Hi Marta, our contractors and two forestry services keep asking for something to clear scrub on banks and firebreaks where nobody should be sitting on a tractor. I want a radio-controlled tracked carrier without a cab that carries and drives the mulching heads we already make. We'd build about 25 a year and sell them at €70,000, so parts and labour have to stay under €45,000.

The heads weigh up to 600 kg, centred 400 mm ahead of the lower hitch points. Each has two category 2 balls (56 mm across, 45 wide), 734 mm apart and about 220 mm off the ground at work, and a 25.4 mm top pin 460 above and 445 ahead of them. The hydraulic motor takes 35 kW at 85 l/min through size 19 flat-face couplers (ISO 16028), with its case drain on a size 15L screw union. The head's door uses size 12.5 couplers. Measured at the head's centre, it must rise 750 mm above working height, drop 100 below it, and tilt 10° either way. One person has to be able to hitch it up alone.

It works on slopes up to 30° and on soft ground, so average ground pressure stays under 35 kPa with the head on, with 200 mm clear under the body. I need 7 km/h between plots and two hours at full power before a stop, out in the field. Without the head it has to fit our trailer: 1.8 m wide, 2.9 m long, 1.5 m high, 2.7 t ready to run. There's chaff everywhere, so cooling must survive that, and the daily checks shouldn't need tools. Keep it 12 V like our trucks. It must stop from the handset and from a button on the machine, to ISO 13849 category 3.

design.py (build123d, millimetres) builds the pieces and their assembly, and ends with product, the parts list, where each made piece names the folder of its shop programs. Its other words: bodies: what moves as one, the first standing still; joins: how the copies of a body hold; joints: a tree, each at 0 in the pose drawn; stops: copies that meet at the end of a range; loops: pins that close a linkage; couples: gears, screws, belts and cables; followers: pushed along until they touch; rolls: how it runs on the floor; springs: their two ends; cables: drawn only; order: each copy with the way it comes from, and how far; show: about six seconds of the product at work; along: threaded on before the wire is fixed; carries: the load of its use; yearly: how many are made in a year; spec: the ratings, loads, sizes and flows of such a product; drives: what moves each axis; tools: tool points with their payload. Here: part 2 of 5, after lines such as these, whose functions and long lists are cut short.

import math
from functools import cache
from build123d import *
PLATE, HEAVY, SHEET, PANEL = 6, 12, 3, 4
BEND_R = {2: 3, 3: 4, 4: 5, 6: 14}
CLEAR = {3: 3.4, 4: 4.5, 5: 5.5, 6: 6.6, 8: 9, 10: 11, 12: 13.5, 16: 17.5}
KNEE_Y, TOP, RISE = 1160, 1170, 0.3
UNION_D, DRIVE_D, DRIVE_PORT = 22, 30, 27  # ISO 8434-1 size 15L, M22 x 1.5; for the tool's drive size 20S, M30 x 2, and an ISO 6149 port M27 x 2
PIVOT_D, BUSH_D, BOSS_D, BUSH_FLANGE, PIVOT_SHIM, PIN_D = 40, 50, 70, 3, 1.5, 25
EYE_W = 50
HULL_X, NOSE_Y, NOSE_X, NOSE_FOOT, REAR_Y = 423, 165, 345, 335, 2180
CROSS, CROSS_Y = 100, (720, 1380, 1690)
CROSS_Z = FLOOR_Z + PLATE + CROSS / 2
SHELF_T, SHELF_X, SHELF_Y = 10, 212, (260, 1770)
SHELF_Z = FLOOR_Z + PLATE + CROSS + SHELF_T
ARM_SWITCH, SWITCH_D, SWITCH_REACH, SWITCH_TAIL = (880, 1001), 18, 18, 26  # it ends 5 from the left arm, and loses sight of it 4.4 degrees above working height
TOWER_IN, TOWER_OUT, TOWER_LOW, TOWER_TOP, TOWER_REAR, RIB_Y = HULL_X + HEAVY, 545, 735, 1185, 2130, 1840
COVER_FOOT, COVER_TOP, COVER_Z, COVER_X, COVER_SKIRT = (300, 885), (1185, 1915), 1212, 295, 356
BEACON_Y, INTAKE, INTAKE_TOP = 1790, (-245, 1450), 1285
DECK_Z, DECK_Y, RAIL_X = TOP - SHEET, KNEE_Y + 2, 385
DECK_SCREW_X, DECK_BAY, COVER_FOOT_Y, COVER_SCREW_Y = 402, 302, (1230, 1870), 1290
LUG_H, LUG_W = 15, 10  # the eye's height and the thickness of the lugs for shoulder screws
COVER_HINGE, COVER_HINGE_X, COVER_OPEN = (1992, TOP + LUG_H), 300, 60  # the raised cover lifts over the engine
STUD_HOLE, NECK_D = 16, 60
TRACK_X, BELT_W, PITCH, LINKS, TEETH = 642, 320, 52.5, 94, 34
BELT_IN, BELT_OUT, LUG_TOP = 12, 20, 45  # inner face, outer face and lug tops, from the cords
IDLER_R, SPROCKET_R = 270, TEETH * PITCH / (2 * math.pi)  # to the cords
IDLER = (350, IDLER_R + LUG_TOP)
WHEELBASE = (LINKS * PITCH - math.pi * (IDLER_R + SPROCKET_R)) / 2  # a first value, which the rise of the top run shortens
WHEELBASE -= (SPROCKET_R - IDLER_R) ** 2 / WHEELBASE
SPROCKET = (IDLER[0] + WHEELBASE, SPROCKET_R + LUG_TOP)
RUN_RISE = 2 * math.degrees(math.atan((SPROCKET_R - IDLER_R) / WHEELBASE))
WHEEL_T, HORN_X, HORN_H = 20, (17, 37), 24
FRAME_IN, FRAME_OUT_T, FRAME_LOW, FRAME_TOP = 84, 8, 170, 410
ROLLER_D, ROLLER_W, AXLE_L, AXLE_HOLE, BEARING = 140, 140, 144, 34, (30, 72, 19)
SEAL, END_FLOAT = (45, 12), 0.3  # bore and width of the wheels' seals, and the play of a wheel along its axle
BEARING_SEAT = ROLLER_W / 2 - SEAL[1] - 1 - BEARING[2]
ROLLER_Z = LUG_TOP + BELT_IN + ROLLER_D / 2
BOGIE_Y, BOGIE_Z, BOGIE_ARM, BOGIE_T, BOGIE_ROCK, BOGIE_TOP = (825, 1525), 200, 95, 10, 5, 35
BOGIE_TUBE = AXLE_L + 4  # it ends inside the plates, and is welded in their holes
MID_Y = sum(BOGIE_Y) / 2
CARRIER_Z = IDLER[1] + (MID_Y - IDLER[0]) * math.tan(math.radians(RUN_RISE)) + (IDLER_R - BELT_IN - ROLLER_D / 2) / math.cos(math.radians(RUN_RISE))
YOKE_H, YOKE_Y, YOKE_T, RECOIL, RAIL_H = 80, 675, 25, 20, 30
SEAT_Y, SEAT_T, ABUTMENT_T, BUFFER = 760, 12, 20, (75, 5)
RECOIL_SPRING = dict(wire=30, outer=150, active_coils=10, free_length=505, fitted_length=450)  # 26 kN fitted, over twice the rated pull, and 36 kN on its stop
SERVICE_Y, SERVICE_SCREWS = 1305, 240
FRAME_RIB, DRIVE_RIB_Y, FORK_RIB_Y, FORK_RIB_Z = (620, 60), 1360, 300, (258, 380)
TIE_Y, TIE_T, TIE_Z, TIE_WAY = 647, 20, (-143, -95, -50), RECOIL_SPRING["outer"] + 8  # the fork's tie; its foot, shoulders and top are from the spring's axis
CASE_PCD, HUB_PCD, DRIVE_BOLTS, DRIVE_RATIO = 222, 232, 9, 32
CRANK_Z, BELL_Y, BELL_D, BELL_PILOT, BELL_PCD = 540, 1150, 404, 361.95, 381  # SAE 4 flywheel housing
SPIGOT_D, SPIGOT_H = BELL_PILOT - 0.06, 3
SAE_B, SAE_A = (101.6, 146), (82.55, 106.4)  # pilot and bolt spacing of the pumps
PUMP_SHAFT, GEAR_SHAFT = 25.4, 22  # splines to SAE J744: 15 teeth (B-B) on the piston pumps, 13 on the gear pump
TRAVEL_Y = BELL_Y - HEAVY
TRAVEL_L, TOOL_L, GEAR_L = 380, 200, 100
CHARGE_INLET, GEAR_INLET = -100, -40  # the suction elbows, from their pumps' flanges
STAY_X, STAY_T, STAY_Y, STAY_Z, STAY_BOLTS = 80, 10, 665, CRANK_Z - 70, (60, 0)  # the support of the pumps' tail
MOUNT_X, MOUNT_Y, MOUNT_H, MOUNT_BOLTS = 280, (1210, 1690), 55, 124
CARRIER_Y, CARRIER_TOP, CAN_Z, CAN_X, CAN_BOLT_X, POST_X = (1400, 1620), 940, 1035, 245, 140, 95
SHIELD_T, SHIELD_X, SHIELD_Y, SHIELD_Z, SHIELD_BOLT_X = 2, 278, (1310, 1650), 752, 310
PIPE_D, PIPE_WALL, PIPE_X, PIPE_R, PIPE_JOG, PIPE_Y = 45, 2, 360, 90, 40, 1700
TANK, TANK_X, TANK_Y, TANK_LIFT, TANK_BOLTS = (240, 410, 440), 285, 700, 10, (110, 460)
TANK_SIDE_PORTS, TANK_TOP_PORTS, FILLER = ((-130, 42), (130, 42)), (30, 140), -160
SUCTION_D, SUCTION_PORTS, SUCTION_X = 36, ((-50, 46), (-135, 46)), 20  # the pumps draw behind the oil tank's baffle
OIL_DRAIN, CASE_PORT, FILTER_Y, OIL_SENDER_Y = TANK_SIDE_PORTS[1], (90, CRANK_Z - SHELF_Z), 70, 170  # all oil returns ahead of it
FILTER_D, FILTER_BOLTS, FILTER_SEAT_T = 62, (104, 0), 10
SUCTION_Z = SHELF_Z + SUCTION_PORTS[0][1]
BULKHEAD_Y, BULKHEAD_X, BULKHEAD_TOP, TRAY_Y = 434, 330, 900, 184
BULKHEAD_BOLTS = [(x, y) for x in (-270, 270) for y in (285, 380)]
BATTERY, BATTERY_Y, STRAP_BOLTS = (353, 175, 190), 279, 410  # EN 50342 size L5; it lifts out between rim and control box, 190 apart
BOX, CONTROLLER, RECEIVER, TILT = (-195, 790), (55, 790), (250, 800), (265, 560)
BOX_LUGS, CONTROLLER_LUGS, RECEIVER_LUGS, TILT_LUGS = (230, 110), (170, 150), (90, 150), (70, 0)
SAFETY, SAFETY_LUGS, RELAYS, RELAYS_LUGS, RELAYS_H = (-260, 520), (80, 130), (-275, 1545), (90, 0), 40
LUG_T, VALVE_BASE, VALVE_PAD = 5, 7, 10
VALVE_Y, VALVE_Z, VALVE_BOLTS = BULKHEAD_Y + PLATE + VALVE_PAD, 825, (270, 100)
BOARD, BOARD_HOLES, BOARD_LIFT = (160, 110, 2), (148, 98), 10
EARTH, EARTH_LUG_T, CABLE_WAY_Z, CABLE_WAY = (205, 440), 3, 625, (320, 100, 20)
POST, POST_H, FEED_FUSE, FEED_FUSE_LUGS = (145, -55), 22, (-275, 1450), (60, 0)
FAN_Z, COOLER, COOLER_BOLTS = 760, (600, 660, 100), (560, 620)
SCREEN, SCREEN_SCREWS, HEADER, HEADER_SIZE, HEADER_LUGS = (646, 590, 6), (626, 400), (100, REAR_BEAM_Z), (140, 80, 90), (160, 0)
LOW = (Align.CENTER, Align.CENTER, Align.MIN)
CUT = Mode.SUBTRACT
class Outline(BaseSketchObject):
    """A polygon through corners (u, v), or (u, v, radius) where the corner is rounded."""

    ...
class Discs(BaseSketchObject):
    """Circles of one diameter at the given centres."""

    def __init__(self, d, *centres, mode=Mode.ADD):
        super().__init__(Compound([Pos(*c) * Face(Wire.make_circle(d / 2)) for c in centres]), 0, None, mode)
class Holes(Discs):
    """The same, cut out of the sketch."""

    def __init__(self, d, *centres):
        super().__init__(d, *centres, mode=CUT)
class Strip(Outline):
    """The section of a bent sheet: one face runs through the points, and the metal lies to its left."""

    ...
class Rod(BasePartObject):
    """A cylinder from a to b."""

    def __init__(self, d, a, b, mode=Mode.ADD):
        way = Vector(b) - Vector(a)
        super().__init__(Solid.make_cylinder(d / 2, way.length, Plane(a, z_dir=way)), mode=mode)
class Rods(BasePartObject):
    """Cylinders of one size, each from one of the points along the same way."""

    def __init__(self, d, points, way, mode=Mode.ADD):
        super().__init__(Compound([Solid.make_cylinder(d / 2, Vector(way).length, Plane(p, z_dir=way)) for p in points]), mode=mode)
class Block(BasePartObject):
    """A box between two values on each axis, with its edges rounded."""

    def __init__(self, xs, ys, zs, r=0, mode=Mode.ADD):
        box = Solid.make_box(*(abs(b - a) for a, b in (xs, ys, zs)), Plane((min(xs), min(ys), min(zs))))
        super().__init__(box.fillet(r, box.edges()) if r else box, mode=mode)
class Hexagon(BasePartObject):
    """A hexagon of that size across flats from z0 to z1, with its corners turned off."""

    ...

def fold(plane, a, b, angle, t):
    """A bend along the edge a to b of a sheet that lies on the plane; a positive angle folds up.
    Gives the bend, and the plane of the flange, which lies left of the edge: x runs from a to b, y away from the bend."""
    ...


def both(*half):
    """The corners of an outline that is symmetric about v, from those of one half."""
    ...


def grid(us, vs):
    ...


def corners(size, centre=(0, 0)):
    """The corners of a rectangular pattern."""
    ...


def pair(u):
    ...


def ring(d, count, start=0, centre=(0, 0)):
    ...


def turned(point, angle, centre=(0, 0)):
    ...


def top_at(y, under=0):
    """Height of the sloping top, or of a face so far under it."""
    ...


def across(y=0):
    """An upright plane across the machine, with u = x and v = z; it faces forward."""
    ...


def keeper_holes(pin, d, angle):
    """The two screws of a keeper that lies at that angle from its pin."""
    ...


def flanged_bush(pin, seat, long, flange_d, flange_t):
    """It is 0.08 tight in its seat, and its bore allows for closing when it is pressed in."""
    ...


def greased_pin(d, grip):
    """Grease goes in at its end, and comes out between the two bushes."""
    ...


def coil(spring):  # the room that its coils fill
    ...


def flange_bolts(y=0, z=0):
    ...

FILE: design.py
def cover_corners():
    """Inside the raised cover, on its left: foot of the front, front of the top, knee, rear of the foot, rear of the top."""
    x, y = COVER_FOOT
    top, skirt = COVER_Z - SHEET, COVER_SKIRT - 2
    return (Vector(x - 2, y + 2, top_at(y + 2, SHEET)), Vector(COVER_X - 1, COVER_TOP[0], top), Vector(skirt, DECK_Y, TOP),
            Vector(skirt, COVER_TOP[1] + skirt - COVER_X + 1, TOP), Vector(COVER_X - 1, COVER_TOP[1], top))


def cover_bends():
    """Angle and inside setback of the raised cover's front bend, then of its skirts."""
    a, b, c = cover_corners()[:3]
    angles = [math.atan2(b.Z - a.Z, b.Y - a.Y), math.atan2(b.Z - c.Z, c.X - b.X)]
    return [(math.degrees(angle), BEND_R[SHEET] * math.tan(angle / 2)) for angle in angles]


def make_raised_cover():
    a, b, c, d, e = cover_corners()
    flip, top = lambda p: Vector(-p.X, p.Y, p.Z), Plane.XY.offset(b.Z)
    (fore, ahead), (skirt, aside) = cover_bends()
    x, y0, y1 = b.X - aside, b.Y + ahead, e.Y - aside
    facets = [((x, y0), (-x, y0), fore, flip(a), a), ((x, y1), (x, y0), skirt, c, d), ((-x, y0), (-x, y1), skirt, flip(d), flip(c)), ((-x, y1), (x, y1), skirt, d, flip(d))]
    with BuildPart() as cover:
        with BuildSketch(top):
            Outline(*both((x, y0), (x, y1)))
            Holes(NECK_D + 0.3, INTAKE)
            Holes(12.5, (0, BEACON_Y))
        extrude(amount=SHEET)
        for p, q, angle, *foot in facets:
            knee, facet = fold(top, p, q, -angle, SHEET)
            add(knee)
            with BuildSketch(facet):
                Outline((0, 0), (math.dist(p, q), 0), *[tuple(facet.to_local_coords(f))[:2] for f in foot])
            extrude(amount=SHEET)
    return cover.part


def gusset_corners():
    """The gap between the cover's front and its left skirt: foot, the ends of both bends, knee."""
    a, b, c = cover_corners()[:3]
    (fore, ahead), (skirt, aside) = cover_bends()
    run, drop = turned((aside, 0), -skirt)
    return a, b + Vector(-aside, *turned((-ahead, 0), fore)), b + Vector(run, ahead, drop), c


def gusset_plane(s):
    """The middle of the three-cornered facet on one side of the raised cover."""
    a, front, side, c = (Vector(s * p.X, p.Y, p.Z) for p in gusset_corners())
    return Plane(a, front - a, (c - a).cross(front - a)).offset(SHEET / 2 * s)


def make_cover_gusset():
    with BuildPart() as gusset:
        with BuildSketch():
            _, front, side, c = (gusset_plane(1).to_local_coords(p) for p in gusset_corners())
            Outline((12, 0), (front.X, 0), (side.X, side.Y), (c.X, c.Y), (12, c.Y * 12 / c.X))
        extrude(amount=SHEET / 2, both=True)
    return gusset.part


def make_cover_foot():
    """It stiffens a skirt, and lies on the deck."""
    _, b, c, _, _ = cover_corners()
    outer = c.X - PLATE * (c.X - b.X) / (b.Z - c.Z)
    with BuildPart() as foot:
        with BuildSketch():
            Outline((DECK_BAY + 2, COVER_FOOT_Y[0]), (outer, COVER_FOOT_Y[0]), (outer, COVER_FOOT_Y[1]), (DECK_BAY + 2, COVER_FOOT_Y[1]))
        extrude(amount=PLATE / 2, both=True)
    return foot.part


def on_skirt(high):
    """How far the outside of a skirt lies beyond its foot, so high above the deck."""
    slant = math.radians(cover_bends()[1][0])
    return SHEET / math.sin(slant) - high / math.tan(slant)


def make_cover_tab():
    """It is welded on the right skirt, and a thumb screw (x = 0) holds it down on the deck."""
    with BuildPart() as tab:
        with BuildSketch(Plane.XZ):
            Strip(SHEET, *[(COVER_SKIRT - 2 + on_skirt(h) - DECK_SCREW_X, h) for h in (16, 0)], (16, 0))
        extrude(amount=20, both=True)
        Rod(CLEAR[6], (0, 0, 0), (0, 0, SHEET), mode=CUT)
    return tab.part


def make_cover_hinge():
    """On the rear skirt; its heel meets the deck when the cover is open."""
    foot = cover_corners()[3].Y
    with BuildPart() as leaf:
        with BuildSketch(Plane.YZ):
            Outline(*[(foot + on_skirt(h), TOP + h) for h in (26, 5)], (COVER_HINGE[0], TOP + 5), turned((0, -11), COVER_OPEN, COVER_HINGE), turned((18, -LUG_H), COVER_OPEN, COVER_HINGE),
                    (COVER_HINGE[0] + 14, TOP + 32, 8))
            Discs(24, COVER_HINGE)
            Holes(8.2, COVER_HINGE)
        extrude(amount=LUG_W)
    return leaf.part


def make_eye_lug():
    """It stands on z = 0, and is tapped for a shoulder screw."""
    with BuildPart() as lug:
        with BuildSketch(Plane.YZ):
            Outline(*both((13, 0), (10, LUG_H + 11, 9)))
            Holes(6, (0, LUG_H))
        extrude(amount=LUG_W)
    return lug.part


def round_tube(d, wall, long):
    with BuildPart() as tube:
        Cylinder(d / 2, long, align=LOW)
        Cylinder(d / 2 - wall, long, align=LOW, mode=CUT)
    return tube.part


def make_intake_stub():
    return round_tube(NECK_D, SHEET, INTAKE_TOP - TOP)


# ---------------------------------------------------------------- tracks

def belt_legs():
    """Length of the four legs of the belt's cords: round the sprocket, top run, round the idler, bottom run."""
    return [SPROCKET_R * math.radians(180 + RUN_RISE), WHEELBASE, IDLER_R * math.radians(180 - RUN_RISE), WHEELBASE]


def on_belt(s):
    """The plane on the cords, s along them from under the sprocket; z points outward."""
    rear, run, fore, _ = belt_legs()
    s %= sum(belt_legs())
    if s < rear + run:
        centre, r, angle, ahead = SPROCKET, SPROCKET_R, math.degrees(min(s, rear) / SPROCKET_R), max(s - rear, 0)
    else:
        s -= rear + run
        centre, r, angle, ahead = IDLER, IDLER_R, 180 + RUN_RISE + math.degrees(min(s, fore) / IDLER_R), max(s - fore, 0)
    return Plane((0, *turned((ahead, -r), angle, centre)), (1, 0, 0), (0, *turned((0, -1), angle)))


def belt_band(*section):
    """A section (across, outward) carried all round the belt."""
    rear, run, fore, _ = belt_legs()
    cut = lambda s: Face(Wire.make_polygon([on_belt(s).from_local_coords((x, 0, h)) for x, h in section]))
    return Solid.revolve(cut(0), 180 + RUN_RISE, Axis((0, *SPROCKET), (1, 0, 0))).fuse(
        Solid.extrude(cut(rear), on_belt(rear + run).origin - on_belt(rear).origin),
        Solid.revolve(cut(rear + run), 180 - RUN_RISE, Axis((0, *IDLER), (1, 0, 0))),
        Solid.extrude(cut(rear + run + fore), (0, WHEELBASE, 0)))


def make_belt():
    """Swept lugs, staggered left and right; a row of sprocket windows between two rows of guide horns."""
    half = BELT_W / 2
    with BuildPart() as lug:
        with BuildSketch(Plane.XY.offset(BELT_OUT - 8)):
            Outline((24, -50), (84, -50), (half + 15, 14), (half + 15, 60), (76, 24), (24, 24))
        extrude(amount=LUG_TOP - BELT_OUT + 9, taper=15)
    with BuildPart() as horn:
        with BuildSketch(Plane.YZ.offset(HORN_X[0])):
            Outline(*both((15, 4 - BELT_IN), (7, -BELT_IN - HORN_H)))
        extrude(amount=HORN_X[1] - HORN_X[0])
    with BuildPart() as rib:  # the ends of the steel cores stand out of the inner face
        with BuildSketch(Plane.YZ.offset(ROLLER_W / 2 + 14)):
            Outline(*both((19, 3), (11, -BELT_IN)))
        extrude(amount=60)
    lugs, horns = [lug.part, mirror(lug.part, Plane.YZ)], [p for one in (horn.part, rib.part) for p in (one, mirror(one, Plane.YZ))]
    links = [on_belt(k * PITCH).location for k in range(LINKS)]
    with BuildPart() as belt:
        add([link * lugs[k % 2] for k, link in enumerate(links)])
        add(belt_band(*both((half, 0), (half, LUG_TOP - 16), (half - 55, LUG_TOP))), mode=Mode.INTERSECT)
        add([belt_band(*both((80, -BELT_IN), (half, 0), (half, BELT_OUT))), *(on_belt((k + 0.5) * PITCH).location * h for k in range(LINKS) for h in horns)])
        with Locations(*links):
            Box(30, 28, 3 * BELT_OUT, mode=CUT)
    return belt.part


def roller_places():
    """The two rollers that are fixed to the frame: the middle one below and the carrier above."""
    return [(MID_Y, ROLLER_Z), (MID_Y, CARRIER_Z)]


def frame_outline(tail):
    """A side of the track frame: a fork for the idler, an ear for each fixed roller, and the given rear end."""
    y, z = IDLER
    return [(y - 70, z + 78, 25), (y + 200, FRAME_TOP, 60), (MID_Y - 110, FRAME_TOP, 30), (MID_Y - 35, CARRIER_Z + 34, 30), (MID_Y + 35, CARRIER_Z + 34, 30), (MID_Y + 110, FRAME_TOP, 30), *tail,
            (MID_Y + 80, FRAME_LOW, 20), (MID_Y + 32, ROLLER_Z - 32, 25), (MID_Y - 32, ROLLER_Z - 32, 25), (MID_Y - 80, FRAME_LOW, 20), (y + 270, FRAME_LOW, 60), (y - 70, z - 78, 25),
            (y - 70, z - 17, 6), (y + RECOIL + 40, z - 17, 16), (y + RECOIL + 40, z + 17, 16), (y - 70, z + 17, 6)]


def make_inner_frame():
    y, z = SPROCKET
    r = z - FRAME_LOW
    with BuildPart() as plate:
        with BuildSketch(Plane.YZ):
            Outline(*frame_outline([(DRIVE_RIB_Y, FRAME_TOP, 60), (y, z + r, 60), (y + r, z + r, 150), (y + r, FRAME_LOW, 150)]))
            Holes(190.5, SPROCKET)
            Holes(CLEAR[12], *ring(CASE_PCD, DRIVE_BOLTS, 90, SPROCKET))
            Holes(CLEAR[16], *roller_places())
            Holes(12, *[b for y in CROSS_Y for b in flange_bolts(y, CROSS_Z)])
            Holes(PIN_D, *grid(BOGIE_Y, [BOGIE_Z]))
        extrude(amount=HEAVY)
    return plate.part


def make_outer_frame():
    end = SPROCKET[0] - 298
    with BuildPart() as plate:
        with BuildSketch(Plane.YZ):
            Outline(*frame_outline([(end, FRAME_TOP, 40), (end, FRAME_LOW, 40)]))
            Holes(CLEAR[16], *roller_places())
            Holes(PIN_D, *grid(BOGIE_Y, [BOGIE_Z]))
            Holes(6, *[h for y in BOGIE_Y for h in keeper_holes((y, BOGIE_Z), PIN_D, 90)])
            Holes(8, *corners((SERVICE_SCREWS, 0), (SERVICE_Y, IDLER[1])))
            with Locations((SERVICE_Y, IDLER[1])):  # for the spanner on the tension nut
                RectangleRounded(SERVICE_SCREWS - 40, 90, 20, mode=CUT)
        extrude(amount=FRAME_OUT_T)
    return plate.part


def make_service_cover():
    with BuildPart() as cover:
        with BuildSketch(Plane.YZ):
            RectangleRounded(SERVICE_SCREWS + 34, 116, 20)
            Holes(CLEAR[8], *corners((SERVICE_SCREWS, 0)))
        extrude(amount=PANEL)
    return cover.part


def flat(long, wide, t):
    with BuildPart() as bar:
        with BuildSketch():
            Rectangle(long, wide)
        extrude(amount=t / 2, both=True)
    return bar.part


ROOF_Y, GUIDE_Y, BOGIE_STOP_L = (SEAT_Y + 15, SPROCKET[0] - 310), (290, BOGIE_Y[0] + 130), 240


def make_frame_rib():
    """Two carry the final drive, which overhangs its plate; two stiffen the outer side of the idler's fork."""
    long, deep = FRAME_RIB
    with BuildPart() as rib:
        with BuildSketch():
            Outline((0, 0), (long, 0), (long, 15, 6), (long - 100, deep, 40), (100, deep, 40), (0, 15, 6))
        extrude(amount=HEAVY / 2, both=True)
    return rib.part


def make_fork_tie():
    """It joins both sides and their lower rails, close behind the idler. The spring goes in over it; its shoulders clear the rails' welds and a bolt's tip."""
    (foot, shoulder, top), rail = TIE_Z, FRAME_IN - HEAVY
    with BuildPart() as tie:
        with BuildSketch(across()):
            Outline(*both((FRAME_IN, foot), (FRAME_IN, shoulder), (rail, shoulder, 10), (rail, top)))
            Holes(TIE_WAY, (0, 0))
        extrude(amount=TIE_T / 2, both=True)
    return tie.part


def make_frame_roof():  # it ends behind the yoke's nuts, which are set from above
    return flat(2 * FRAME_IN, ROOF_Y[1] - ROOF_Y[0], PLATE)


def make_guide_rail():
    """The yoke slides between two of them; the lower one also stops the front bogie."""
    return flat(GUIDE_Y[1] - GUIDE_Y[0], RAIL_H, HEAVY)


def make_bogie_stop():
    return flat(BOGIE_STOP_L, RAIL_H, HEAVY)


def make_roller_pad():
    with BuildPart() as pad:
        with BuildSketch():
            Circle(22)
            Holes(CLEAR[16], (0, 0))
        extrude(amount=FRAME_IN - AXLE_L / 2)
    return pad.part


def make_abutment():
    with BuildPart() as plate:
        with BuildSketch(across(ABUTMENT_T)):
            Outline(*both((FRAME_IN, -80), (FRAME_IN, FRAME_TOP - PLATE - IDLER[1])))
            Holes(26, (0, 0))
        extrude(amount=ABUTMENT_T)
    return plate.part


def make_recoil_stop():
    """It stands inside the spring, and stops the seat before the coils close."""
    return round_tube(*BUFFER, RECOIL_SPRING["fitted_length"] - RECOIL - SEAT_T)


def make_yoke_bar():
    end = YOKE_Y + YOKE_T + 12 - IDLER[0]
    with BuildPart() as bar:
        with BuildSketch(Plane.YZ):
            Outline((-45, -YOKE_H / 2, 12), (end, -YOKE_H / 2, 5), (end, YOKE_H / 2, 5), (-45, YOKE_H / 2, 12))
            Holes(CLEAR[16], (0, 0))
        extrude(amount=BOGIE_T)
    return bar.part


def make_yoke_head():
    """Highest in the middle, where the rod bears on it."""
    end, middle = YOKE_H / 2 - 5, 55
    with BuildPart() as head:
        with BuildSketch(across(YOKE_T)):
            Outline(*both((30, -middle, 20), (AXLE_L / 2, -end), (AXLE_L / 2, end), (30, middle, 20)))
            Holes(26, (0, 0))
        extrude(amount=YOKE_T)
    return head.part


def make_spring_seat():
    outer, spigot = RECOIL_SPRING["outer"] / 2, RECOIL_SPRING["outer"] / 2 - RECOIL_SPRING["wire"] - 1
    with BuildPart() as seat:
        with BuildSketch(Plane.XZ):
            Outline((12, 0), (outer - 1, 0), (outer, 1), (outer, SEAT_T), (spigot, SEAT_T), (spigot, 2 * SEAT_T - 2), (spigot - 2, 2 * SEAT_T), (12, 2 * SEAT_T))
        revolve(axis=Axis.Z)
    return seat.part


def make_recoil_spring():
    return coil(RECOIL_SPRING)


def make_bogie_plate():
    low = ROLLER_Z - BOGIE_Z
    with BuildPart() as plate:
        with BuildSketch(Plane.YZ):
            Outline(*both((BOGIE_ARM + 25, BOGIE_TOP, 10), (BOGIE_ARM + 28, low - 26, 25), (BOGIE_ARM - 25, low - 26, 20), (30, -45, 30)))
            Holes(45.4, (0, 0))
            Holes(CLEAR[16], *grid(pair(BOGIE_ARM), [low]))
        extrude(amount=BOGIE_T)
    return plate.part


def make_bogie_tube():
    with BuildPart() as tube:
        Cylinder(22.5, BOGIE_TUBE)
        Cylinder(16, BOGIE_TUBE, mode=CUT)
        chamfer(tube.edges().filter_by(GeomType.CIRCLE), 0.5)
    return tube.part


def make_bogie_bush():
    return flanged_bush(PIN_D, 32, 30, 40, FRAME_IN - BOGIE_TUBE / 2 - 0.5)


BOGIE_GRIP = 2 * FRAME_IN + HEAVY + FRAME_OUT_T


def make_bogie_pin():
    return greased_pin(PIN_D, BOGIE_GRIP)


def hub_bore():
    """Inside a roller or an idler hub, from its +z end to the other: a seat for a seal and a bearing at each end."""
    end, seat = ROLLER_W / 2, (BEARING[1] - 0.02) / 2  # N7
    half = [(seat + 1, end), (seat, end - 1), (seat, BEARING_SEAT), (seat - 4, BEARING_SEAT), (seat - 4, BEARING_SEAT - 2), (24, BEARING_SEAT - 2)]
    return half + [(r, -z) for r, z in half[::-1]]


def make_roller():
    """Three treads, with the belt's horns between them."""
    r, end, root = ROLLER_D / 2, ROLLER_W / 2, ROLLER_D / 2 - HORN_H - 3
    half = [(r, HORN_X[0] - 3), (root, HORN_X[0] - 3), (root, HORN_X[1] + 3), (r, HORN_X[1] + 3), (r, end - 3), (r - 3, end)]
    with BuildPart() as roller:
        with BuildSketch(Plane.XZ):
            Outline(*[(r, -z) for r, z in half[::-1]], *half, *hub_bore())
        revolve(axis=Axis.Z)
    return roller.part


def make_idler_hub():
    end = ROLLER_W / 2
    with BuildPart() as hub:
        with BuildSketch(Plane.XZ):
            Outline((53, -end), (54, 1 - end), (54, -WHEEL_T / 2), (50, -WHEEL_T / 2), (50, end - 1), (49, end), *hub_bore())
        revolve(axis=Axis.Z)
    return hub.part


def make_idler_disc():
    with BuildPart() as disc:
        with BuildSketch():
            Circle(IDLER_R - BELT_IN)
            Holes(100.4, (0, 0))
            Holes(120, *ring(310, 6))
        extrude(amount=WHEEL_T / 2, both=True)
    return disc.part


def make_axle():
    end, seat, shoulder = AXLE_L / 2, (BEARING[0] + 0.01) / 2, BEARING_SEAT + END_FLOAT / 2  # k5
    half = [(18.5, shoulder), (seat, shoulder), (seat, end - 1), (seat - 1, end), (8, end), (8, end - AXLE_HOLE), (0, end - AXLE_HOLE)]
    with BuildPart() as axle:
        with BuildSketch(Plane.XZ):
            Outline(*[(r, -z) for r, z in half[::-1]], *half)
        revolve(axis=Axis.Z)
    return axle.part


def make_sprocket():
    root = SPROCKET_R - BELT_IN
    with BuildPart() as sprocket:
        with BuildSketch():
            Circle(root)
            with PolarLocations(root, TEETH, start_angle=90):
                Outline((-4, -13), (22, -5, 3), (22, 5, 3), (-4, 13))
            Holes(200.4, (0, 0))
            Holes(CLEAR[12], *ring(HUB_PCD, DRIVE_BOLTS, 90))
            Holes(80, *ring(380, DRIVE_BOLTS, 110))
        extrude(amount=WHEEL_T / 2, both=True)
    return sprocket.part


def turned_part(*profile):
    """A bought part that is round: its half section (r, z), turned about z."""
    with BuildPart() as part:
        with BuildSketch(Plane.XZ):
            Outline(*profile)
        revolve(axis=Axis.Z)
    return part.part


def sleeve(inner, outer, z0, z1):
    return turned_part((inner / 2, z0), (outer / 2, z0), (outer / 2, z1), (inner / 2, z1))


def make_bearing_inner():
    return sleeve(BEARING[0], 44.6, 0, BEARING[2])


def make_bearing_outer():
    return sleeve(44.7, BEARING[1], 0, BEARING[2])


def make_seal_collar():
    """The seal sits on it, and it passes side loads from a bearing's inner ring to the plate beside it."""
    with BuildPart() as collar:
        Cylinder(SEAL[0] / 2, (AXLE_L - END_FLOAT) / 2 - BEARING_SEAT - BEARING[2], align=LOW)
        Cylinder(BEARING[0] / 2 + 0.03, AXLE_L, mode=CUT)
        chamfer(collar.edges().filter_by(GeomType.CIRCLE), 0.5)
    return collar.part


def make_wheel_seal():
    """The case of a cassette seal, sold 0.2 oversize (ISO 6194) and drawn as fitted; its lips and labyrinth, which run on the sleeve, are left out."""
    r, big, wide = SEAL[0] / 2 + 3.55, BEARING[1] / 2 + 0.03, SEAL[1]
    return turned_part((r, 0), (big - 1, 0), (big, 1), (big, wide), (big - 3, wide), (big - 3, wide - 2), (big - 4, wide - 2), (big - 4, wide), (r, wide))


def make_seal_sleeve():
    return sleeve(SEAL[0] - 0.08, SEAL[0] + 7, 0, SEAL[1])


# The final drive: z points outward from the middle of the track, y up
MOTOR_END, MOTOR_PORTS = -190, dict(a=(-30, -20), b=(30, -20), drain=(-28, 30), brake=(28, 30), pickup=(0, 52))


def make_motor_case():
    """Piston motor housing, flange and the spindle that the hub turns on."""
    with BuildPart() as case:
        with BuildSketch(Plane.XZ):
            Outline((0, MOTOR_END), (80, MOTOR_END, 8), (80, -100), (95, -100), (95, -FRAME_IN), (125, -FRAME_IN), (125, -60), (72, -60), (72, -46), (60, -46), (60, 20),
                    (15, 20), (15, -62), (66, -62), (66, -92), (48, -92), (48, MOTOR_END + 20), (15, MOTOR_END + 20), (15, MOTOR_END + 8), (0, MOTOR_END + 8))
        revolve(axis=Axis.Z)
        for name, (u, v) in MOTOR_PORTS.items():
            Rod(30 if name in "ab" else 18, (u, v, MOTOR_END), (u, v, MOTOR_END - 10))
        Rods(12, [(u, v, -FRAME_IN) for u, v in ring(CASE_PCD, DRIVE_BOLTS, 90)], (0, 0, 24), mode=CUT)
    return case.part


def make_motor_rotor():
    """Cylinder block with nine pistons, shaft, brake disc and sun."""
    with BuildPart() as rotor:
        Rod(29.9, (0, 0, MOTOR_END + 8.2), (0, 0, 88))
        Rod(90, (0, 0, MOTOR_END + 20.2), (0, 0, -115))
        Rods(16, [(u, v, -115) for u, v in ring(64, 9)], (0, 0, 18))
        Rod(110, (0, 0, -88), (0, 0, -83))
    return rotor.part


def make_drive_brake():
    return sleeve(50, 132, -82.8, -62)


def make_hub_bearing():
    return sleeve(120, 165, 0, 29)


def make_face_seal():
    return sleeve(190, 214, -60, -48)


PLANETS = ring(98, 3, 90)


def make_planet_set():
    """Two stages of three planets; the pins of the last stand in the hub's cover."""
    with BuildPart() as stages:
        for z in (24, 58):
            add(sleeve(32, 130, z, z + 8))
            Rods(67.8, [(u, v, z + 8) for u, v in PLANETS], (0, 0, 24))
        Rods(20, [(u, v, 30) for u, v in PLANETS], (0, 0, 70))
    return stages.part


def make_drive_hub():
    with BuildPart() as hub:
        with BuildSketch(Plane.XZ):
            Outline((107.1, -58), (118, -58), (118, -34), (131, -34), (131, -WHEEL_T / 2), (100, -WHEEL_T / 2), (100, 104, 6), (0, 104), (0, 92), (83, 92), (83, 20), (82.6, 20), (82.6, -47.8), (107.1, -47.8))
        revolve(axis=Axis.Z)
        Rods(12, [(u, v, -WHEEL_T / 2) for u, v in ring(HUB_PCD, DRIVE_BOLTS, 90)], (0, 0, -24), mode=CUT)
        Rods(20, [(u, v, 92) for u, v in PLANETS], (0, 0, 8), mode=CUT)
        Rods(22, [(0, v, 104) for v in pair(60)], (0, 0, 4))  # oil plugs
    return hub.part


# ---------------------------------------------------------------- tanks, bulkhead and power pack: the maker's pieces

def tank_wall(points):
    with BuildPart() as wall:
        with BuildSketch(across()):
            Strip(SHEET, *points)
        extrude(amount=TANK[1] / 2, both=True)
    return wall.part


def tank_tray(ports):
    """The bottom and the inboard wall."""
    x, top = TANK[0] / 2, TANK[2]
    with BuildPart() as tray:
        add(tank_wall([(-x, top - SHEET), (-x, TANK_LIFT), (x - SHEET, TANK_LIFT)]))
        with BuildSketch(Plane.YZ.offset(-x)):
            for thread, at in ports:
                Discs(thread + 2, at)
        extrude(amount=SHEET, mode=CUT)
    return tray.part


def make_tank_tray():
    return tank_tray(grid([UNION_D], TANK_SIDE_PORTS))


def make_oil_tank_tray():
    return tank_tray(grid([UNION_D], (OIL_DRAIN, CASE_PORT)) + grid([SUCTION_D], SUCTION_PORTS))


def tank_top(ports):
    """The top and the outboard wall."""
    x, top = TANK[0] / 2, TANK[2]
    with BuildPart() as lid:
        add(tank_wall([(x, TANK_LIFT), (x, top), (-x, top)]))
        with BuildSketch(Plane.XY.offset(top)):
            for d, y in ports:
                Discs(d + 2, (0, y))
            Discs(NECK_D - 2 * SHEET, (0, FILLER))
        extrude(amount=-SHEET, mode=CUT)
    return lid.part


def make_tank_top():
    return tank_top(grid([UNION_D], TANK_TOP_PORTS))


def make_oil_tank_top():
    return tank_top([(FILTER_D, FILTER_Y), (UNION_D, OIL_SENDER_Y)])


def make_filter_seat():
    with BuildPart() as seat:
        with BuildSketch():
            RectangleRounded(FILTER_BOLTS[0] + 30, FILTER_D + 34, 20)
            Holes(FILTER_D + 1, (0, 0))
            Holes(8, *corners(FILTER_BOLTS))
        extrude(amount=FILTER_SEAT_T)
    return seat.part


def make_tank_end():
    y = TANK[1] / 2
    with BuildPart() as end:
        with BuildSketch(Plane.YZ):
            Strip(SHEET, (y, TANK[2]), (y, 0), (TANK_BOLTS[1] / 2 + 15, 0))
        extrude(amount=TANK[0] / 2, both=True)
        with BuildSketch():
            Discs(CLEAR[10], *grid(pair(TANK_BOLTS[0] / 2), [TANK_BOLTS[1] / 2]))
        extrude(amount=SHEET, mode=CUT)
    return end.part


def make_tank_baffle():
    x, low = TANK[0] / 2 - SHEET, TANK_LIFT + SHEET
    with BuildPart() as baffle:
        with BuildSketch(across()):
            Outline(*both((x - 30, low), (x, low + 30), (x, 320)))
            Holes(40, *grid(pair(50), (130, 240)))
        extrude(amount=SHEET)
    return baffle.part


BOSS_H, NECK_H = 16, 60


def tank_boss(d, thread):
    with BuildPart() as boss:
        Cylinder(d / 2, BOSS_H, align=LOW)
        chamfer(boss.edges().group_by(Axis.Z)[-1], 1)
        Cylinder(thread / 2, BOSS_H, align=LOW, mode=CUT)
    return boss.part


def make_tank_boss():
    return tank_boss(40, UNION_D)


def make_suction_boss():
    return tank_boss(54, SUCTION_D)


def make_filler_neck():
    return round_tube(NECK_D, SHEET, NECK_H)


def equipment_screws():
    return [p for lugs, at in ((BOX_LUGS, BOX), (CONTROLLER_LUGS, CONTROLLER), (RECEIVER_LUGS, RECEIVER), (TILT_LUGS, TILT), (SAFETY_LUGS, SAFETY)) for p in corners(lugs, at)]


def make_bulkhead():
    """Battery tray and equipment plate: electrics in front, the valves behind."""
    back = BULKHEAD_Y + PLATE
    with BuildPart() as bulkhead:
        with BuildSketch(Plane.YZ):
            Strip(PLATE, (TRAY_Y, SHELF_Z), (back, SHELF_Z), (back, BULKHEAD_TOP))
        extrude(amount=BULKHEAD_X, both=True)
        with BuildSketch(across(back)):
            Discs(5, *equipment_screws())
            Discs(CLEAR[8], EARTH)  # left bare round it
            with Locations((0, CABLE_WAY_Z)):
                RectangleRounded(*CABLE_WAY)
        extrude(amount=PLATE, mode=CUT)
        with BuildSketch(Plane.XY.offset(SHELF_Z)):
            Discs(CLEAR[10], *BULKHEAD_BOLTS)
            Discs(6, *corners((STRAP_BOLTS, 0), (0, BATTERY_Y)))
        extrude(amount=PLATE, mode=CUT)
    return bulkhead.part


def make_battery_strap():
    x, top = BATTERY[0] / 2 + 0.2, BATTERY[2]
    with BuildPart() as strap:
        with BuildSketch(across()):
            Strip(SHEET, (-STRAP_BOLTS / 2 - 14, 0), (-x, 0), (-x, top), (x, top), (x, 0), (STRAP_BOLTS / 2 + 14, 0))
        extrude(amount=20, both=True)
        with BuildSketch():
            Discs(CLEAR[6], *corners((STRAP_BOLTS, 0)))
        extrude(amount=SHEET, mode=CUT)
    return strap.part


def make_battery_stop():
    return flat(300, 20, PLATE)


def make_valve_pad():
    with BuildPart() as pad:
        with BuildSketch():
            Rectangle(VALVE_BOLTS[0] + 30, 30)
            Holes(8, *corners((VALVE_BOLTS[0], 0)))
        extrude(amount=VALVE_PAD)
    return pad.part


PLATE_VENTS = ring(260, 4, 45)


def make_pump_plate():
    """SAE 4 spigot toward the engine (+z), SAE B seat for the pump."""
    with BuildPart() as plate:
        with BuildSketch():
            Circle(BELL_D / 2 + 6)
            Holes(CLEAR[10], *ring(BELL_PCD, 12, 15))
        extrude(amount=HEAVY)
        Cylinder(SPIGOT_D / 2, HEAVY + SPIGOT_H, align=LOW)
        with BuildSketch():
            Discs(SAE_B[0], (0, 0))
            Discs(12, *corners((SAE_B[1], 0)))
            Discs(6.6, *PLATE_VENTS)
        extrude(amount=HEAVY + SPIGOT_H, mode=CUT)
    return plate.part


STAY_FOOT_BOLTS = sorted(ring(BELL_PCD, 12, 15), key=lambda p: p[1])[:4]


def make_stay_foot():
    """Under the four lowest bolts of the pump plate; z = 0 is the crank's axis."""
    with BuildPart() as foot:
        with BuildSketch(across()):
            Outline(*both((62, -202, 20), (156, -146, 15), (156, -114, 10)))
            Holes(CLEAR[10], *STAY_FOOT_BOLTS)
        extrude(amount=HEAVY)
    return foot.part


def make_pump_stay():
    """Two of them prop the tail of the pumps from the flywheel housing, so that it moves with the engine."""
    root = TRAVEL_Y - HEAVY
    with BuildPart() as stay:
        with BuildSketch(Plane.YZ):
            Outline((root, CRANK_Z - 162), (root, CRANK_Z - 122), (STAY_Y + 25, STAY_Z + 10, 20), (STAY_Y - 30, STAY_Z + 10, 6), (STAY_Y - 30, STAY_Z - 24, 6), (STAY_Y + 25, STAY_Z - 24, 20))
        extrude(amount=STAY_T)
    return stay.part


def make_stay_pad():
    with BuildPart() as pad:
        with BuildSketch():
            Rectangle(2 * STAY_X, 50)
            Holes(CLEAR[12], *corners(STAY_BOLTS))
        extrude(amount=-HEAVY)
    return pad.part

def make_carrier_bar():
    """Across the engine, under air cleaner and silencer."""
    with BuildPart() as bar:
        with BuildSketch():
            RectangleRounded(2 * SHIELD_BOLT_X + 30, 50, 8)
            Holes(8, *corners((2 * SHIELD_BOLT_X, 0)))
            Holes(CLEAR[10], *corners((2 * POST_X, 0)))
            Holes(10, *corners((2 * CAN_BOLT_X, 0)))
        extrude(amount=-SHELF_T)
    return bar.part


def make_heat_shield():
    """It hangs on the carrier bars. Its wall parts the turbocharger from the oil hoses, its roof keeps the silencer off them, and its floor covers the fuel lines."""
    top = CARRIER_TOP - SHELF_T
    with BuildPart() as shield:
        with BuildSketch(across(SHIELD_Y[1])):
            Strip(SHIELD_T, (SHIELD_X + 80, top), (SHIELD_X, top), (SHIELD_X, SHIELD_Z), (SHIELD_X - 135, SHIELD_Z))
        extrude(amount=SHIELD_Y[1] - SHIELD_Y[0])
        with BuildSketch(Plane.XY.offset(top)):
            Discs(CLEAR[8], *grid([SHIELD_BOLT_X], CARRIER_Y))
        extrude(amount=-SHIELD_T, mode=CUT)
    return shield.part


def pipe_feeds():
    """The straights of the tail pipe, before, between and after its two bends."""
    jog = math.radians(PIPE_JOG)
    between = (PIPE_X - CAN_X - 2 * PIPE_R * (1 - math.cos(jog))) / math.sin(jog)
    return 100, between, REAR_Y + 45 - PIPE_Y - 100 - 2 * PIPE_R * math.sin(jog) - between * math.cos(jog)


def make_tail_pipe():
    first, between, last = pipe_feeds()
    with BuildPart() as pipe:
        with BuildLine() as path:
            a = Line((0, 0), (0, first))
            b = JernArc(a @ 1, a % 1, PIPE_R, -PIPE_JOG)
            c = Line(b @ 1, b @ 1 + (b % 1) * between)
            d = JernArc(c @ 1, c % 1, PIPE_R, PIPE_JOG)
            Line(d @ 1, d @ 1 + (d % 1) * last)
        with BuildSketch(Plane.XZ):
            Circle(PIPE_D / 2)
            Circle(PIPE_D / 2 - PIPE_WALL, mode=CUT)
        sweep(path=path.line)
    return pipe.part


def make_stop_board():
    with BuildPart() as board:
        with BuildSketch():
            Rectangle(*BOARD[:2])
            Holes(4.3, *corners(BOARD_HOLES))
        extrude(amount=BOARD[2])
    return board.part


# ---------------------------------------------------------------- bought units

FOOT_Z, FLYWHEEL_Y = SHELF_Z + MOUNT_H, BELL_Y + 45
FLYWHEEL_HOLES = {BELL_Y: ring(BELL_PCD, 12, 15), FLYWHEEL_Y: ring(244.5, 6)}


def make_engine():
    """Four cylinders in line, flywheel forward; drawn where it stands."""
    z, rear = CRANK_Z, 1800
    with BuildPart() as engine:
        Rod(BELL_D, (0, BELL_Y, z), (0, BELL_Y + 120, z))
        with Locations(*[(0, y, FOOT_Z) for y in MOUNT_Y]):  # feet; the front pair is on the flywheel housing, for the weight of the pumps
            Box(2 * MOUNT_X + 64, 70, HEAVY, align=LOW)
            Box(2 * MOUNT_X - 70, 16, 80, align=LOW)
        Rod(BELL_PILOT, (0, BELL_Y, z), (0, BELL_Y + 100, z), mode=CUT)
        Rod(330, (0, FLYWHEEL_Y, z), (0, BELL_Y + 95, z))  # flywheel
        Rod(90, (0, BELL_Y + 90, z), (0, BELL_Y + 110, z))
        Block(pair(130), (BELL_Y + 110, rear), (470, 760), 12)  # crankcase
        Block(pair(115), (1290, rear - 10), (352, 490), 25)  # deep sump
        Block(pair(110), (1280, rear + 10), (750, 900), 10)  # head
        Block(pair(70), (1300, rear - 20), (880, 926), 18)  # rocker cover
        Rod(44, (0, 1720, 920), (0, 1720, 950))  # oil filler
        Block(pair(105), (rear - 20, rear + 28), (470, 800), 12)  # timing case
        for x, height, d in ((0, z, 150), (0, 720, 110), (195, 700, 70)):  # pulleys
            Rod(d, (x, rear + 20, height), (x, rear + 55, height))
        Rod(130, (195, 1660, 700), (195, rear + 25, 700))  # alternator
        Block((120, 180), (1700, 1790), (630, 680))
        Rod(95, (-175, BELL_Y + 115, 610), (-175, 1480, 610))  # starter
        Rod(50, (-190, BELL_Y + 125, 668), (-190, 1420, 668))
        Rod(90, (120, 1380, 560), (235, 1380, 560))  # oil filter
        Rod(85, (165, 1530, 530), (165, 1530, 680))  # fuel filter
        Block((-175, -100), (1320, 1760), (790, 850), 14)  # inlet manifold
        Block((-165, -125), (1540, 1740), (560, 720), 5)  # engine controller
        Block((100, 165), (1320, 1760), (790, 840), 14)  # exhaust manifold
        Rod(120, (205, 1470, 830), (205, 1550, 830))  # turbocharger
        Rod(50, (205, 1420, 830), (205, 1470, 830))
        Rod(46, (CAN_X - 15, 1515, 840), (CAN_X - 15, 1515, CARRIER_TOP))
        for height in (520, 880):  # coolant
            Rod(32, (90, 1775, height), (140, 1775, height))
        Rods(28, [(x, y, 890) for x, y in grid(pair(POST_X), CARRIER_Y)], (0, 0, CARRIER_TOP - SHELF_T - 890))
        Rods(CLEAR[12], [(x, y, FOOT_Z) for x, y in grid(pair(MOUNT_X), MOUNT_Y)], (0, 0, HEAVY), mode=CUT)
        Rods(10, [(x, y, CARRIER_TOP) for x, y in grid(pair(POST_X), CARRIER_Y)], (0, 0, -35), mode=CUT)
        Rods(10, [(u, y, z + v) for y, holes in FLYWHEEL_HOLES.items() for u, v in holes], (0, 25, 0), mode=CUT)
    return engine.part


def make_coupling():
    """On the flywheel (z = 0), with a splined hub for the pump."""
    with BuildPart() as coupling:
        Cylinder(135, 10, align=LOW)
        Cylinder(45, 40, align=LOW)
        with BuildSketch():
            Discs(PUMP_SHAFT, (0, 0))
            Discs(CLEAR[10], *ring(244.5, 6))
        extrude(amount=40, mode=CUT)
    return coupling.part


def make_engine_mount():
    with BuildPart() as mount:
        with BuildSketch():
            SlotCenterToCenter(MOUNT_BOLTS, 36, rotation=90)
            Circle(42)
            Holes(CLEAR[10], *corners((0, MOUNT_BOLTS)))
        extrude(amount=PANEL)
        Cone(38, 28, MOUNT_H, align=LOW)
        Rod(12, (0, 0, MOUNT_H - 25), (0, 0, MOUNT_H), mode=CUT)
    return mount.part


def piston_pump(long, sections, shaft, through, socket, bolt):
    """SAE B flange at y = 0, the body toward -y, and a pad for the next pump at its end."""
    with BuildPart() as pump:
        with BuildSketch(across()):
            SlotOverall(SAE_B[1] + 32, 50)
            Circle(58)
            Holes(CLEAR[12], *corners((SAE_B[1], 0)))
        extrude(amount=15)
        Rod(SAE_B[0] - 0.04, (0, 0, 0), (0, 9, 0))
        Rod(PUMP_SHAFT, (0, 0, 0), (0, shaft, 0))
        Rod(100, (0, -15, 0), (0, -70, 0))
        Block(pair(58), (-55, 10 - long), pair(70), 12)
        with BuildSketch(across(25 - long)):
            SlotOverall(through[1] + 32, 50)
            Circle(58)
        extrude(amount=25)
        for y in sections:  # servo with two proportional solenoids
            Block(pair(32), (y - 28, y + 28), (60, 108), 4)
            Rod(34, (-78, y, 90), (78, y, 90))
        Rod(through[0], (0, -long, 0), (0, 10 - long, 0), mode=CUT)
        Rod(socket, (0, -long, 0), (0, 42 - long, 0), mode=CUT)
        for x in pair(through[1] / 2):
            Rod(bolt, (x, -long, 0), (x, 25 - long, 0), mode=CUT)
    return pump.part


def suction_elbow(y, way):
    """Under a pump, with a spigot for a hose of 32 bore."""
    z = SUCTION_Z - CRANK_Z
    with BuildPart() as elbow:
        Block((SUCTION_X - 19, SUCTION_X + 19), (y - 19, y + 19), (z - 19, -40), 6)
        Rod(32, (SUCTION_X, y, z), (SUCTION_X, y + way * TAIL_L, z))
    return elbow.part


def make_travel_pump():
    with BuildPart() as pump:
        add(piston_pump(TRAVEL_L, (-110, -290), 50, SAE_B, PUMP_SHAFT, 12))
        add(suction_elbow(CHARGE_INLET, -1))
        for z in pair(30):
            Rod(34, (-70, -TRAVEL_L / 2, z), (70, -TRAVEL_L / 2, z))
    return pump.part


TAIL_HOLES = [(x, STAY_Y - TRAVEL_Y + TRAVEL_L, STAY_Z - CRANK_Z) for x, _ in corners(STAY_BOLTS)]


def make_tool_pump():
    with BuildPart() as pump:
        add(piston_pump(TOOL_L, (-90,), 40, SAE_A, GEAR_SHAFT, 10))
        for x in pair(24):
            Rod(34, (x, -150, 60), (x, -150, 80))
        Rods(12, TAIL_HOLES, (0, 0, 24), mode=CUT)
    return pump.part


def make_gear_pump():
    with BuildPart() as pump:
        with BuildSketch(across()):
            SlotOverall(SAE_A[1] + 28, 40)
            Circle(48)
            Holes(CLEAR[10], *corners((SAE_A[1], 0)))
        extrude(amount=HEAVY)
        Rod(SAE_A[0] - 0.04, (0, 0, 0), (0, 6, 0))
        Rod(GEAR_SHAFT, (0, 0, 0), (0, 32, 0))
        Block(pair(40), (-5, -GEAR_L), pair(55), 10)
        add(suction_elbow(GEAR_INLET, 1))
    return pump.part


def canister(d, y0, y1):
    """A drum along y on two saddles, whose tabs reach toward -x; z = 0 is its axis."""
    low = CARRIER_TOP - CAN_Z
    with BuildPart() as can:
        Rod(d, (0, y0, 0), (0, y1, 0))
        fillet(can.edges().filter_by(GeomType.CIRCLE), 14)
        for y in CARRIER_Y:
            Rod(d + 4, (0, y - 12, 0), (0, y + 12, 0))
            Block(pair(45), (y - 18, y + 18), (low, -55))
            Block((CAN_BOLT_X - CAN_X - 16, 0), (y - 18, y + 18), (low, low + 8))
            Rod(CLEAR[10], (CAN_BOLT_X - CAN_X, y, low), (CAN_BOLT_X - CAN_X, y, low + 8), mode=CUT)
    return can.part


def make_silencer():
    with BuildPart() as silencer:
        add(canister(150, 1310, PIPE_Y))
        Rod(50, (-15, 1515, CARRIER_TOP - CAN_Z), (-15, 1515, -50))
        Rod(PIPE_D + 6, (0, PIPE_Y, 0), (0, PIPE_Y + 45, 0))
        Rod(PIPE_D + 16, (0, PIPE_Y + 20, 0), (0, PIPE_Y + 40, 0))  # band clamp
        Rod(PIPE_D, (0, PIPE_Y, 0), (0, PIPE_Y + 45, 0), mode=CUT)
    return silencer.part


def make_air_cleaner():
    with BuildPart() as cleaner:
        add(mirror(canister(164, 1340, 1700), Plane.YZ))
        Rod(50, (0, 1310, 0), (0, 1345, 0))
        Rod(NECK_D, (0, INTAKE[1], 60), (0, INTAKE[1], TOP - 28 - CAN_Z))
    return cleaner.part


def make_intake_sleeve():
    """A bellows on the air cleaner, which shakes with the engine. The stub in the cover (z = 0) comes down on its lip."""
    r = NECK_D / 2
    return turned_part((r, -50), (r + 4, -50), (r + 4, -28), (r + 13, -17, 6), (r + 6, -7), (r + 9, -5), (r + 9, 1), (r - 8, 1), (r - 8, -5), (r, -5), (r + 7, -17), (r, -28))


def make_hose_clip():
    r = NECK_D / 2 + 4
    with BuildPart() as clip:
        add(sleeve(2 * r, 2 * r + 2, -6, 6))
        Rod(11, (-12, -r - 5.8, 0), (12, -r - 5.8, 0))  # worm
    return clip.part


def make_precleaner():
    return turned_part((30, -25), (36, -25), (42, -8, 10), (42, 28, 8), (30, 56, 20), (0, 56), (0, 0), (30, 0))


def make_filler_cap():
    return turned_part((30, -18), (37, -18), (37, 14, 5), (0, 14), (0, 0), (30, 0))


def make_return_filter():
    """Its bowl hangs in the tank, and its pipe ends far under the oil."""
    r = FILTER_D / 2
    with BuildPart() as unit:
        add(turned_part((12.5, -340), (14, -340), (14, -170), (r, -150), (r, 0), (42, 0), (42, 106, 10), (0, 106), (0, -170), (12.5, -170)))
        with BuildSketch():
            SlotCenterToCenter(FILTER_BOLTS[0], 26)
            Holes(CLEAR[8], *corners(FILTER_BOLTS))
        extrude(amount=8)
    return unit.part


def make_level_sender():
    with BuildPart() as sender:
        Hexagon(27, 0, 10)
        Rod(20, (0, 0, 10), (0, 0, 28))
        Rod(UNION_D, (0, 0, 0), (0, 0, -14))
        Rod(12, (0, 0, -14), (0, 0, -400))
    return sender.part


def make_plug():
    with BuildPart() as plug:
        Hexagon(27, 0, 9)
        Rod(UNION_D, (0, 0, 0), (0, 0, -14))
    return plug.part


def lugged(size, lugs):
    """A sealed case on a base with screw lugs; z = 0 is the face that it lies on."""
    with BuildPart() as case:
        with BuildSketch():
            RectangleRounded(max(size[0], lugs[0] + 18), max(size[1], lugs[1] + 18), 8)
            Holes(CLEAR[5], *corners(lugs))
        extrude(amount=LUG_T)
        with BuildSketch():
            RectangleRounded(*size[:2], 8)
        extrude(amount=size[2])
    return case.part


def make_controller():
    with BuildPart() as unit:
        add(lugged((190, 124, 44), CONTROLLER_LUGS))
        with Locations((0, 0, 44)), GridLocations(16, 0, 10, 1):
            Box(4, 100, 6, align=LOW)
        Block(pair(66), (-90, -60), (10, 40), 3)  # plug
    return unit.part


def make_receiver():
    with BuildPart() as unit:
        add(lugged((110, 124, 46), RECEIVER_LUGS))
        for x in pair(18):
            Rod(16, (x, -60, 26), (x, -84, 26))
    return unit.part


def make_tilt_sensor():
    with BuildPart() as unit:
        add(lugged((46, 50, 30), TILT_LUGS))
        Rod(12, (0, 20, 18), (0, 38, 18))
    return unit.part


def make_arm_switch():
    """Its lock nut lies on the inside of the hull (z = 0), and its face looks at the arm."""
    with BuildPart() as switch:
        Hexagon(24, 0, 4)
        Rod(SWITCH_D, (0, 0, -SWITCH_REACH), (0, 0, SWITCH_TAIL))
    return switch.part


def make_safety_relay():
    with BuildPart() as unit:
        add(lugged((100, 104, 54), SAFETY_LUGS))
        Rod(22, (BOX[0] + GLAND_X[0] - SAFETY[0], 50, GLAND_Z), (BOX[0] + GLAND_X[0] - SAFETY[0], 78, GLAND_Z))  # plug
    return unit.part


def make_engine_relays():
    return lugged((68, 90, RELAYS_H), RELAYS_LUGS)


BOX_SIZE, GLAND_X, GLAND_Z = (204, 160, 56), range(-78, 79, 26), 42
LID_SCREWS = (BOX_SIZE[0] - 18, BOX_SIZE[1] - 18)


def make_control_box():
    with BuildPart() as box:
        add(lugged(BOX_SIZE, BOX_LUGS))
        with BuildSketch(Plane.XY.offset(LUG_T)):
            Rectangle(BOX_SIZE[0] - 6, BOX_SIZE[1] - 6)
            with Locations(*corners((BOX_SIZE[0] - 6, BOX_SIZE[1] - 6))):
                RectangleRounded(24, 24, 5, mode=CUT)
        extrude(amount=BOX_SIZE[2], mode=CUT)
        Rods(9, [(u, v, LUG_T) for u, v in corners(BOARD_HOLES)], (0, 0, BOARD_LIFT))
        Rods(4, [(u, v, LUG_T) for u, v in corners(BOARD_HOLES)], (0, 0, BOARD_LIFT), mode=CUT)
        Rods(4, [(u, v, BOX_SIZE[2]) for u, v in corners(LID_SCREWS)], (0, 0, -14), mode=CUT)
        Rods(22, [(x, -BOX_SIZE[1] / 2, GLAND_Z) for x in GLAND_X], (0, -22, 0))  # cable glands
        Rods(9, [(x, 4 - BOX_SIZE[1] / 2, GLAND_Z) for x in GLAND_X], (0, -26, 0), mode=CUT)
    return box.part


def make_box_lid():
    with BuildPart() as lid:
        with BuildSketch():
            RectangleRounded(*BOX_SIZE[:2], 8)
            Holes(CLEAR[4], *corners(LID_SCREWS))
        extrude(amount=PANEL)
    return lid.part


def make_battery():
    with BuildPart() as battery:
        Block(pair(BATTERY[0] / 2), pair(BATTERY[1] / 2), (0, BATTERY[2]), 5)
        with Locations(*[(x, POST[1] - 10, BATTERY[2] - POST_H) for x in pair(POST[0] + 10)]):  # the posts stand in wells
            Box(80, 80, POST_H, align=LOW, mode=CUT)
        Rods(18, [(x, POST[1], BATTERY[2]) for x in pair(POST[0])], (0, 0, -POST_H))
    return battery.part


def make_main_fuse():
    """It is clamped on the positive post, and covers it."""
    with BuildPart() as fuse:
        Block(pair(22), pair(22), (0, 62), 4)
        Rod(18, (0, 0, 0), (0, 0, POST_H + 2), mode=CUT)
    return fuse.part


def make_feed_fuse():
    return lugged((40, 60, 30), FEED_FUSE_LUGS)


def make_earth_lug():
    with BuildPart() as lug:
        with BuildSketch(), Locations((0, 8)):
            SlotOverall(36, 20, rotation=90)
        extrude(amount=EARTH_LUG_T)
        Rod(14, (0, 20, 7.5), (0, 40, 7.5))
        Rod(8.4, (0, 0, 0), (0, 0, EARTH_LUG_T), mode=CUT)
    return lug.part


VALVE_DEEP, VALVE_ROWS, VALVE_COLUMNS = 90, (-35, 0, 35), (-85, -45, 0, 45, 85)
SOLENOIDS = [(x, 45 if x else 22) for x in VALVE_COLUMNS]  # the float valve's stands in the middle, ahead of the pump's hose
VALVE_X = 110
FLOAT_PORT = (-VALVE_X, 66, VALVE_ROWS[2])  # the accumulator lies over the oil tank


def make_valve_block():
    """Spools for lift, top link and tool door, brake release and relief; y = 0 lies on its pads.
    The float valve joins the accumulator to the lift's pistons, on their side of the load-holding valve."""
    with BuildPart() as block:
        Block(pair(VALVE_X), (0, VALVE_DEEP), pair(62), 3)
        with BuildSketch(across(VALVE_BASE)):
            RectangleRounded(VALVE_BOLTS[0] + 24, VALVE_BOLTS[1] + 24, 6)
            Holes(CLEAR[8], *corners(VALVE_BOLTS))
        extrude(amount=VALVE_BASE)
        Rods(22, [(x, VALVE_DEEP, z) for x, z in grid(VALVE_COLUMNS, VALVE_ROWS)], (0, 10, 0))
        Rods(34, [(*p, -60) for p in SOLENOIDS], (0, 0, -60))  # solenoids
        Rods(18, [FLOAT_PORT], (17, 0, 0), mode=CUT)
    return block.part


def make_accumulator():
    return turned_part((0, -14), (9, -14), (9, 0), (16, 0), (16, 20), (63, 20, 45), (63, 145, 55), (0, 145))


COOLER_Y, FAN_Y, FAN_D = REAR_Y + BEND_R[PANEL], 1990, 480
COOLER_PORTS = [(x, z) for x in (-265, 265) for z in (520, 880)] + [(-265, 590)]  # oil on the right, with a second inlet for the valve block


def make_cooler():
    """Oil and water cores side by side, with shroud and fan motor; z = 0 is the fan's axis, y as it stands."""
    w, h, deep = COOLER
    face = COOLER_Y - deep
    with BuildPart() as cooler:
        Block(pair(w / 2), (face - 40, COOLER_Y), pair(h / 2), 4)
        with BuildSketch(across(COOLER_Y)), GridLocations(0, 26, 1, 22):
            Rectangle(w - 50, 16)
        extrude(amount=6, mode=CUT)
        Rod(FAN_D + 16, (0, FAN_Y - 30, 0), (0, face - 30, 0))
        Rod(FAN_D + 10, (0, FAN_Y - 30, 0), (0, face, 0), mode=CUT)
        with BuildSketch(across(FAN_Y - 30)), PolarLocations(FAN_D / 4 + 4, 4, 45):
            Rectangle(FAN_D / 2 + 8, 25)
        extrude(amount=6)
        with BuildSketch(across(FAN_Y - 31)):  # finger guard
            for d in range(FAN_D - 4, 110, -26):
                Circle(d / 2)
                Circle(d / 2 - 3, mode=CUT)
        extrude(amount=3)
        Block(pair(40), (FAN_Y - 110, FAN_Y - 28), pair(45), 8)  # gear motor
        Block(pair(30), (FAN_Y - 104, FAN_Y - 50), (40, 90), 3)  # its reversing valve
        Rod(34, (0, FAN_Y - 75, 85), (0, FAN_Y - 75, 140))
        Rod(20.1, (0, FAN_Y - 60, 0), (0, FAN_Y - 28, 0), mode=CUT)
        Rods(30, [(x, face - 40, z - FAN_Z) for x, z in COOLER_PORTS], (0, -30, 0))
        Rods(10, [(x, COOLER_Y, z) for x, z in corners(COOLER_BOLTS)], (0, -22, 0), mode=CUT)
    return cooler.part


def make_fan():
    with BuildPart() as fan:
        Rod(120, (0, 0, -22), (0, 0, 22))
        Rod(20, (0, 0, -59.8), (0, 0, 0))
        with PolarLocations(FAN_D / 4 + 24, 8):
            Box(FAN_D / 2 - 56, 75, 4, rotation=(28, 0, 0))
    return fan.part


def make_chaff_screen():
    """Wire gauze in a frame, outside the grille; only every fourth upright wire is drawn."""
    wide, high, deep = SCREEN
    with BuildPart() as screen:
        with BuildSketch():
            RectangleRounded(wide, high, 10)
            Rectangle(wide - 80, high - 30, mode=CUT)
            Holes(CLEAR[6], *corners(SCREEN_SCREWS))
        extrude(amount=deep)
        with BuildSketch(Plane.XY.offset(deep)), GridLocations(10, 0, 55, 1):
            Rectangle(1.5, high - 20)
        extrude(amount=-1.5)
    return screen.part


def make_header_tank():
    """The highest point of the coolant, with its filler neck and pressure cap."""
    _, high, deep = HEADER_SIZE
    with BuildPart() as tank:
        add(lugged(HEADER_SIZE, HEADER_LUGS))
        Rod(40, (0, 0, deep / 2), (0, high / 2 + 12, deep / 2))
        Rod(58, (0, high / 2 + 12, deep / 2), (0, high / 2 + 26, deep / 2))
    return tank.part


def make_panel_nut():
    with BuildPart() as nut:
        Hexagon(28, 0, 6)
        Rod(22, (0, 0, 0), (0, 0, 6), mode=CUT)
    return nut.part


def make_isolator():
    """Its neck goes through the panel from behind (z = 0), and ends in the key."""
    with BuildPart() as switch:
        Rod(56, (0, 0, 0), (0, 0, -45))
        Rod(22, (0, 0, 0), (0, 0, 18))
        Block(pair(10), pair(3), (17, 42), 2)
        for v in pair(15):
            Rod(10, (0, v, -45), (0, v, -62))
    return switch.part


def make_beacon_base():
    """Its lead is moulded into the stud."""
    return turned_part((0, -20), (6, -20), (6, 0), (45, 0), (45, 28), (0, 28))


def make_beacon_lens():
    return turned_part((0, 28), (48, 28), (48, 62, 8), (0, 62))


def make_aerial():
    return turned_part((0, -20), (6, -20), (6, 0), (24, 0), (20, 22, 10), (0, 22))


def cylinder_barrel(bore, rod, tube, closed, stroke, neck, end):
    """Along z from its pin, which lies along x; the oil space ends a gland's length before the barrel does."""
    with BuildPart() as barrel:
        Rod(tube, (0, 0, neck), (0, 0, end))
        chamfer(barrel.edges().filter_by(GeomType.CIRCLE), 2)
        Rod(bore, (0, 0, end - 50), (0, 0, end - 90 - stroke), mode=CUT)
        Rod(rod + 0.1, (0, 0, end), (0, 0, end - 60), mode=CUT)
    return barrel.part


def cylinder_rod(bore, rod, stroke, end, tip):
    with BuildPart() as ram:
        Rod(bore - 0.1, (0, 0, end - 90 - stroke), (0, 0, end - 50 - stroke))
        Rod(rod, (0, 0, end - 60 - stroke), (0, 0, tip))
    return ram.part


LIFT_CLOSED, LIFT_STROKE, LIFT_PORTS = 592, 130, (98, 132)


def make_lift_barrel():
    half = (TOWER_OUT - TOWER_IN) / 2 - 0.5
    with BuildPart() as barrel:
        add(cylinder_barrel(50, 30, 60, LIFT_CLOSED, LIFT_STROKE, 18, LIFT_CLOSED - 95))
        Rod(50, (-half, 0, 0), (half, 0, 0))
        Rod(PIN_D + 0.1, (-half, 0, 0), (half, 0, 0), mode=CUT)
        Block(pair(24), (25, 68), (80, 150), 3)  # hose-burst valve
        Rod(22, (0, 60, 115), (0, 98, 115))  # relief valve, from the piston's side to the rod's
        Rod(8, (42, 24, 0), (42, 38, 0))  # grease nipple
        Rod(10, (0, 36, 140), (0, 36, LIFT_CLOSED - 150))
        Block(pair(10), (25, 44), (LIFT_CLOSED - 160, LIFT_CLOSED - 140), 2)
    return barrel.part


def make_lift_rod():
    with BuildPart() as rod:
        add(cylinder_rod(50, 30, LIFT_STROKE, LIFT_CLOSED - 95, LIFT_CLOSED - 18))
        Rod(50, (-EYE_W / 2, 0, LIFT_CLOSED), (EYE_W / 2, 0, LIFT_CLOSED))
        Rod(8, (0, -24, LIFT_CLOSED), (0, -38, LIFT_CLOSED))  # grease nipple
        Rod(PIN_D + 0.1, (-EYE_W / 2, 0, LIFT_CLOSED), (EYE_W / 2, 0, LIFT_CLOSED), mode=CUT)
    return rod.part
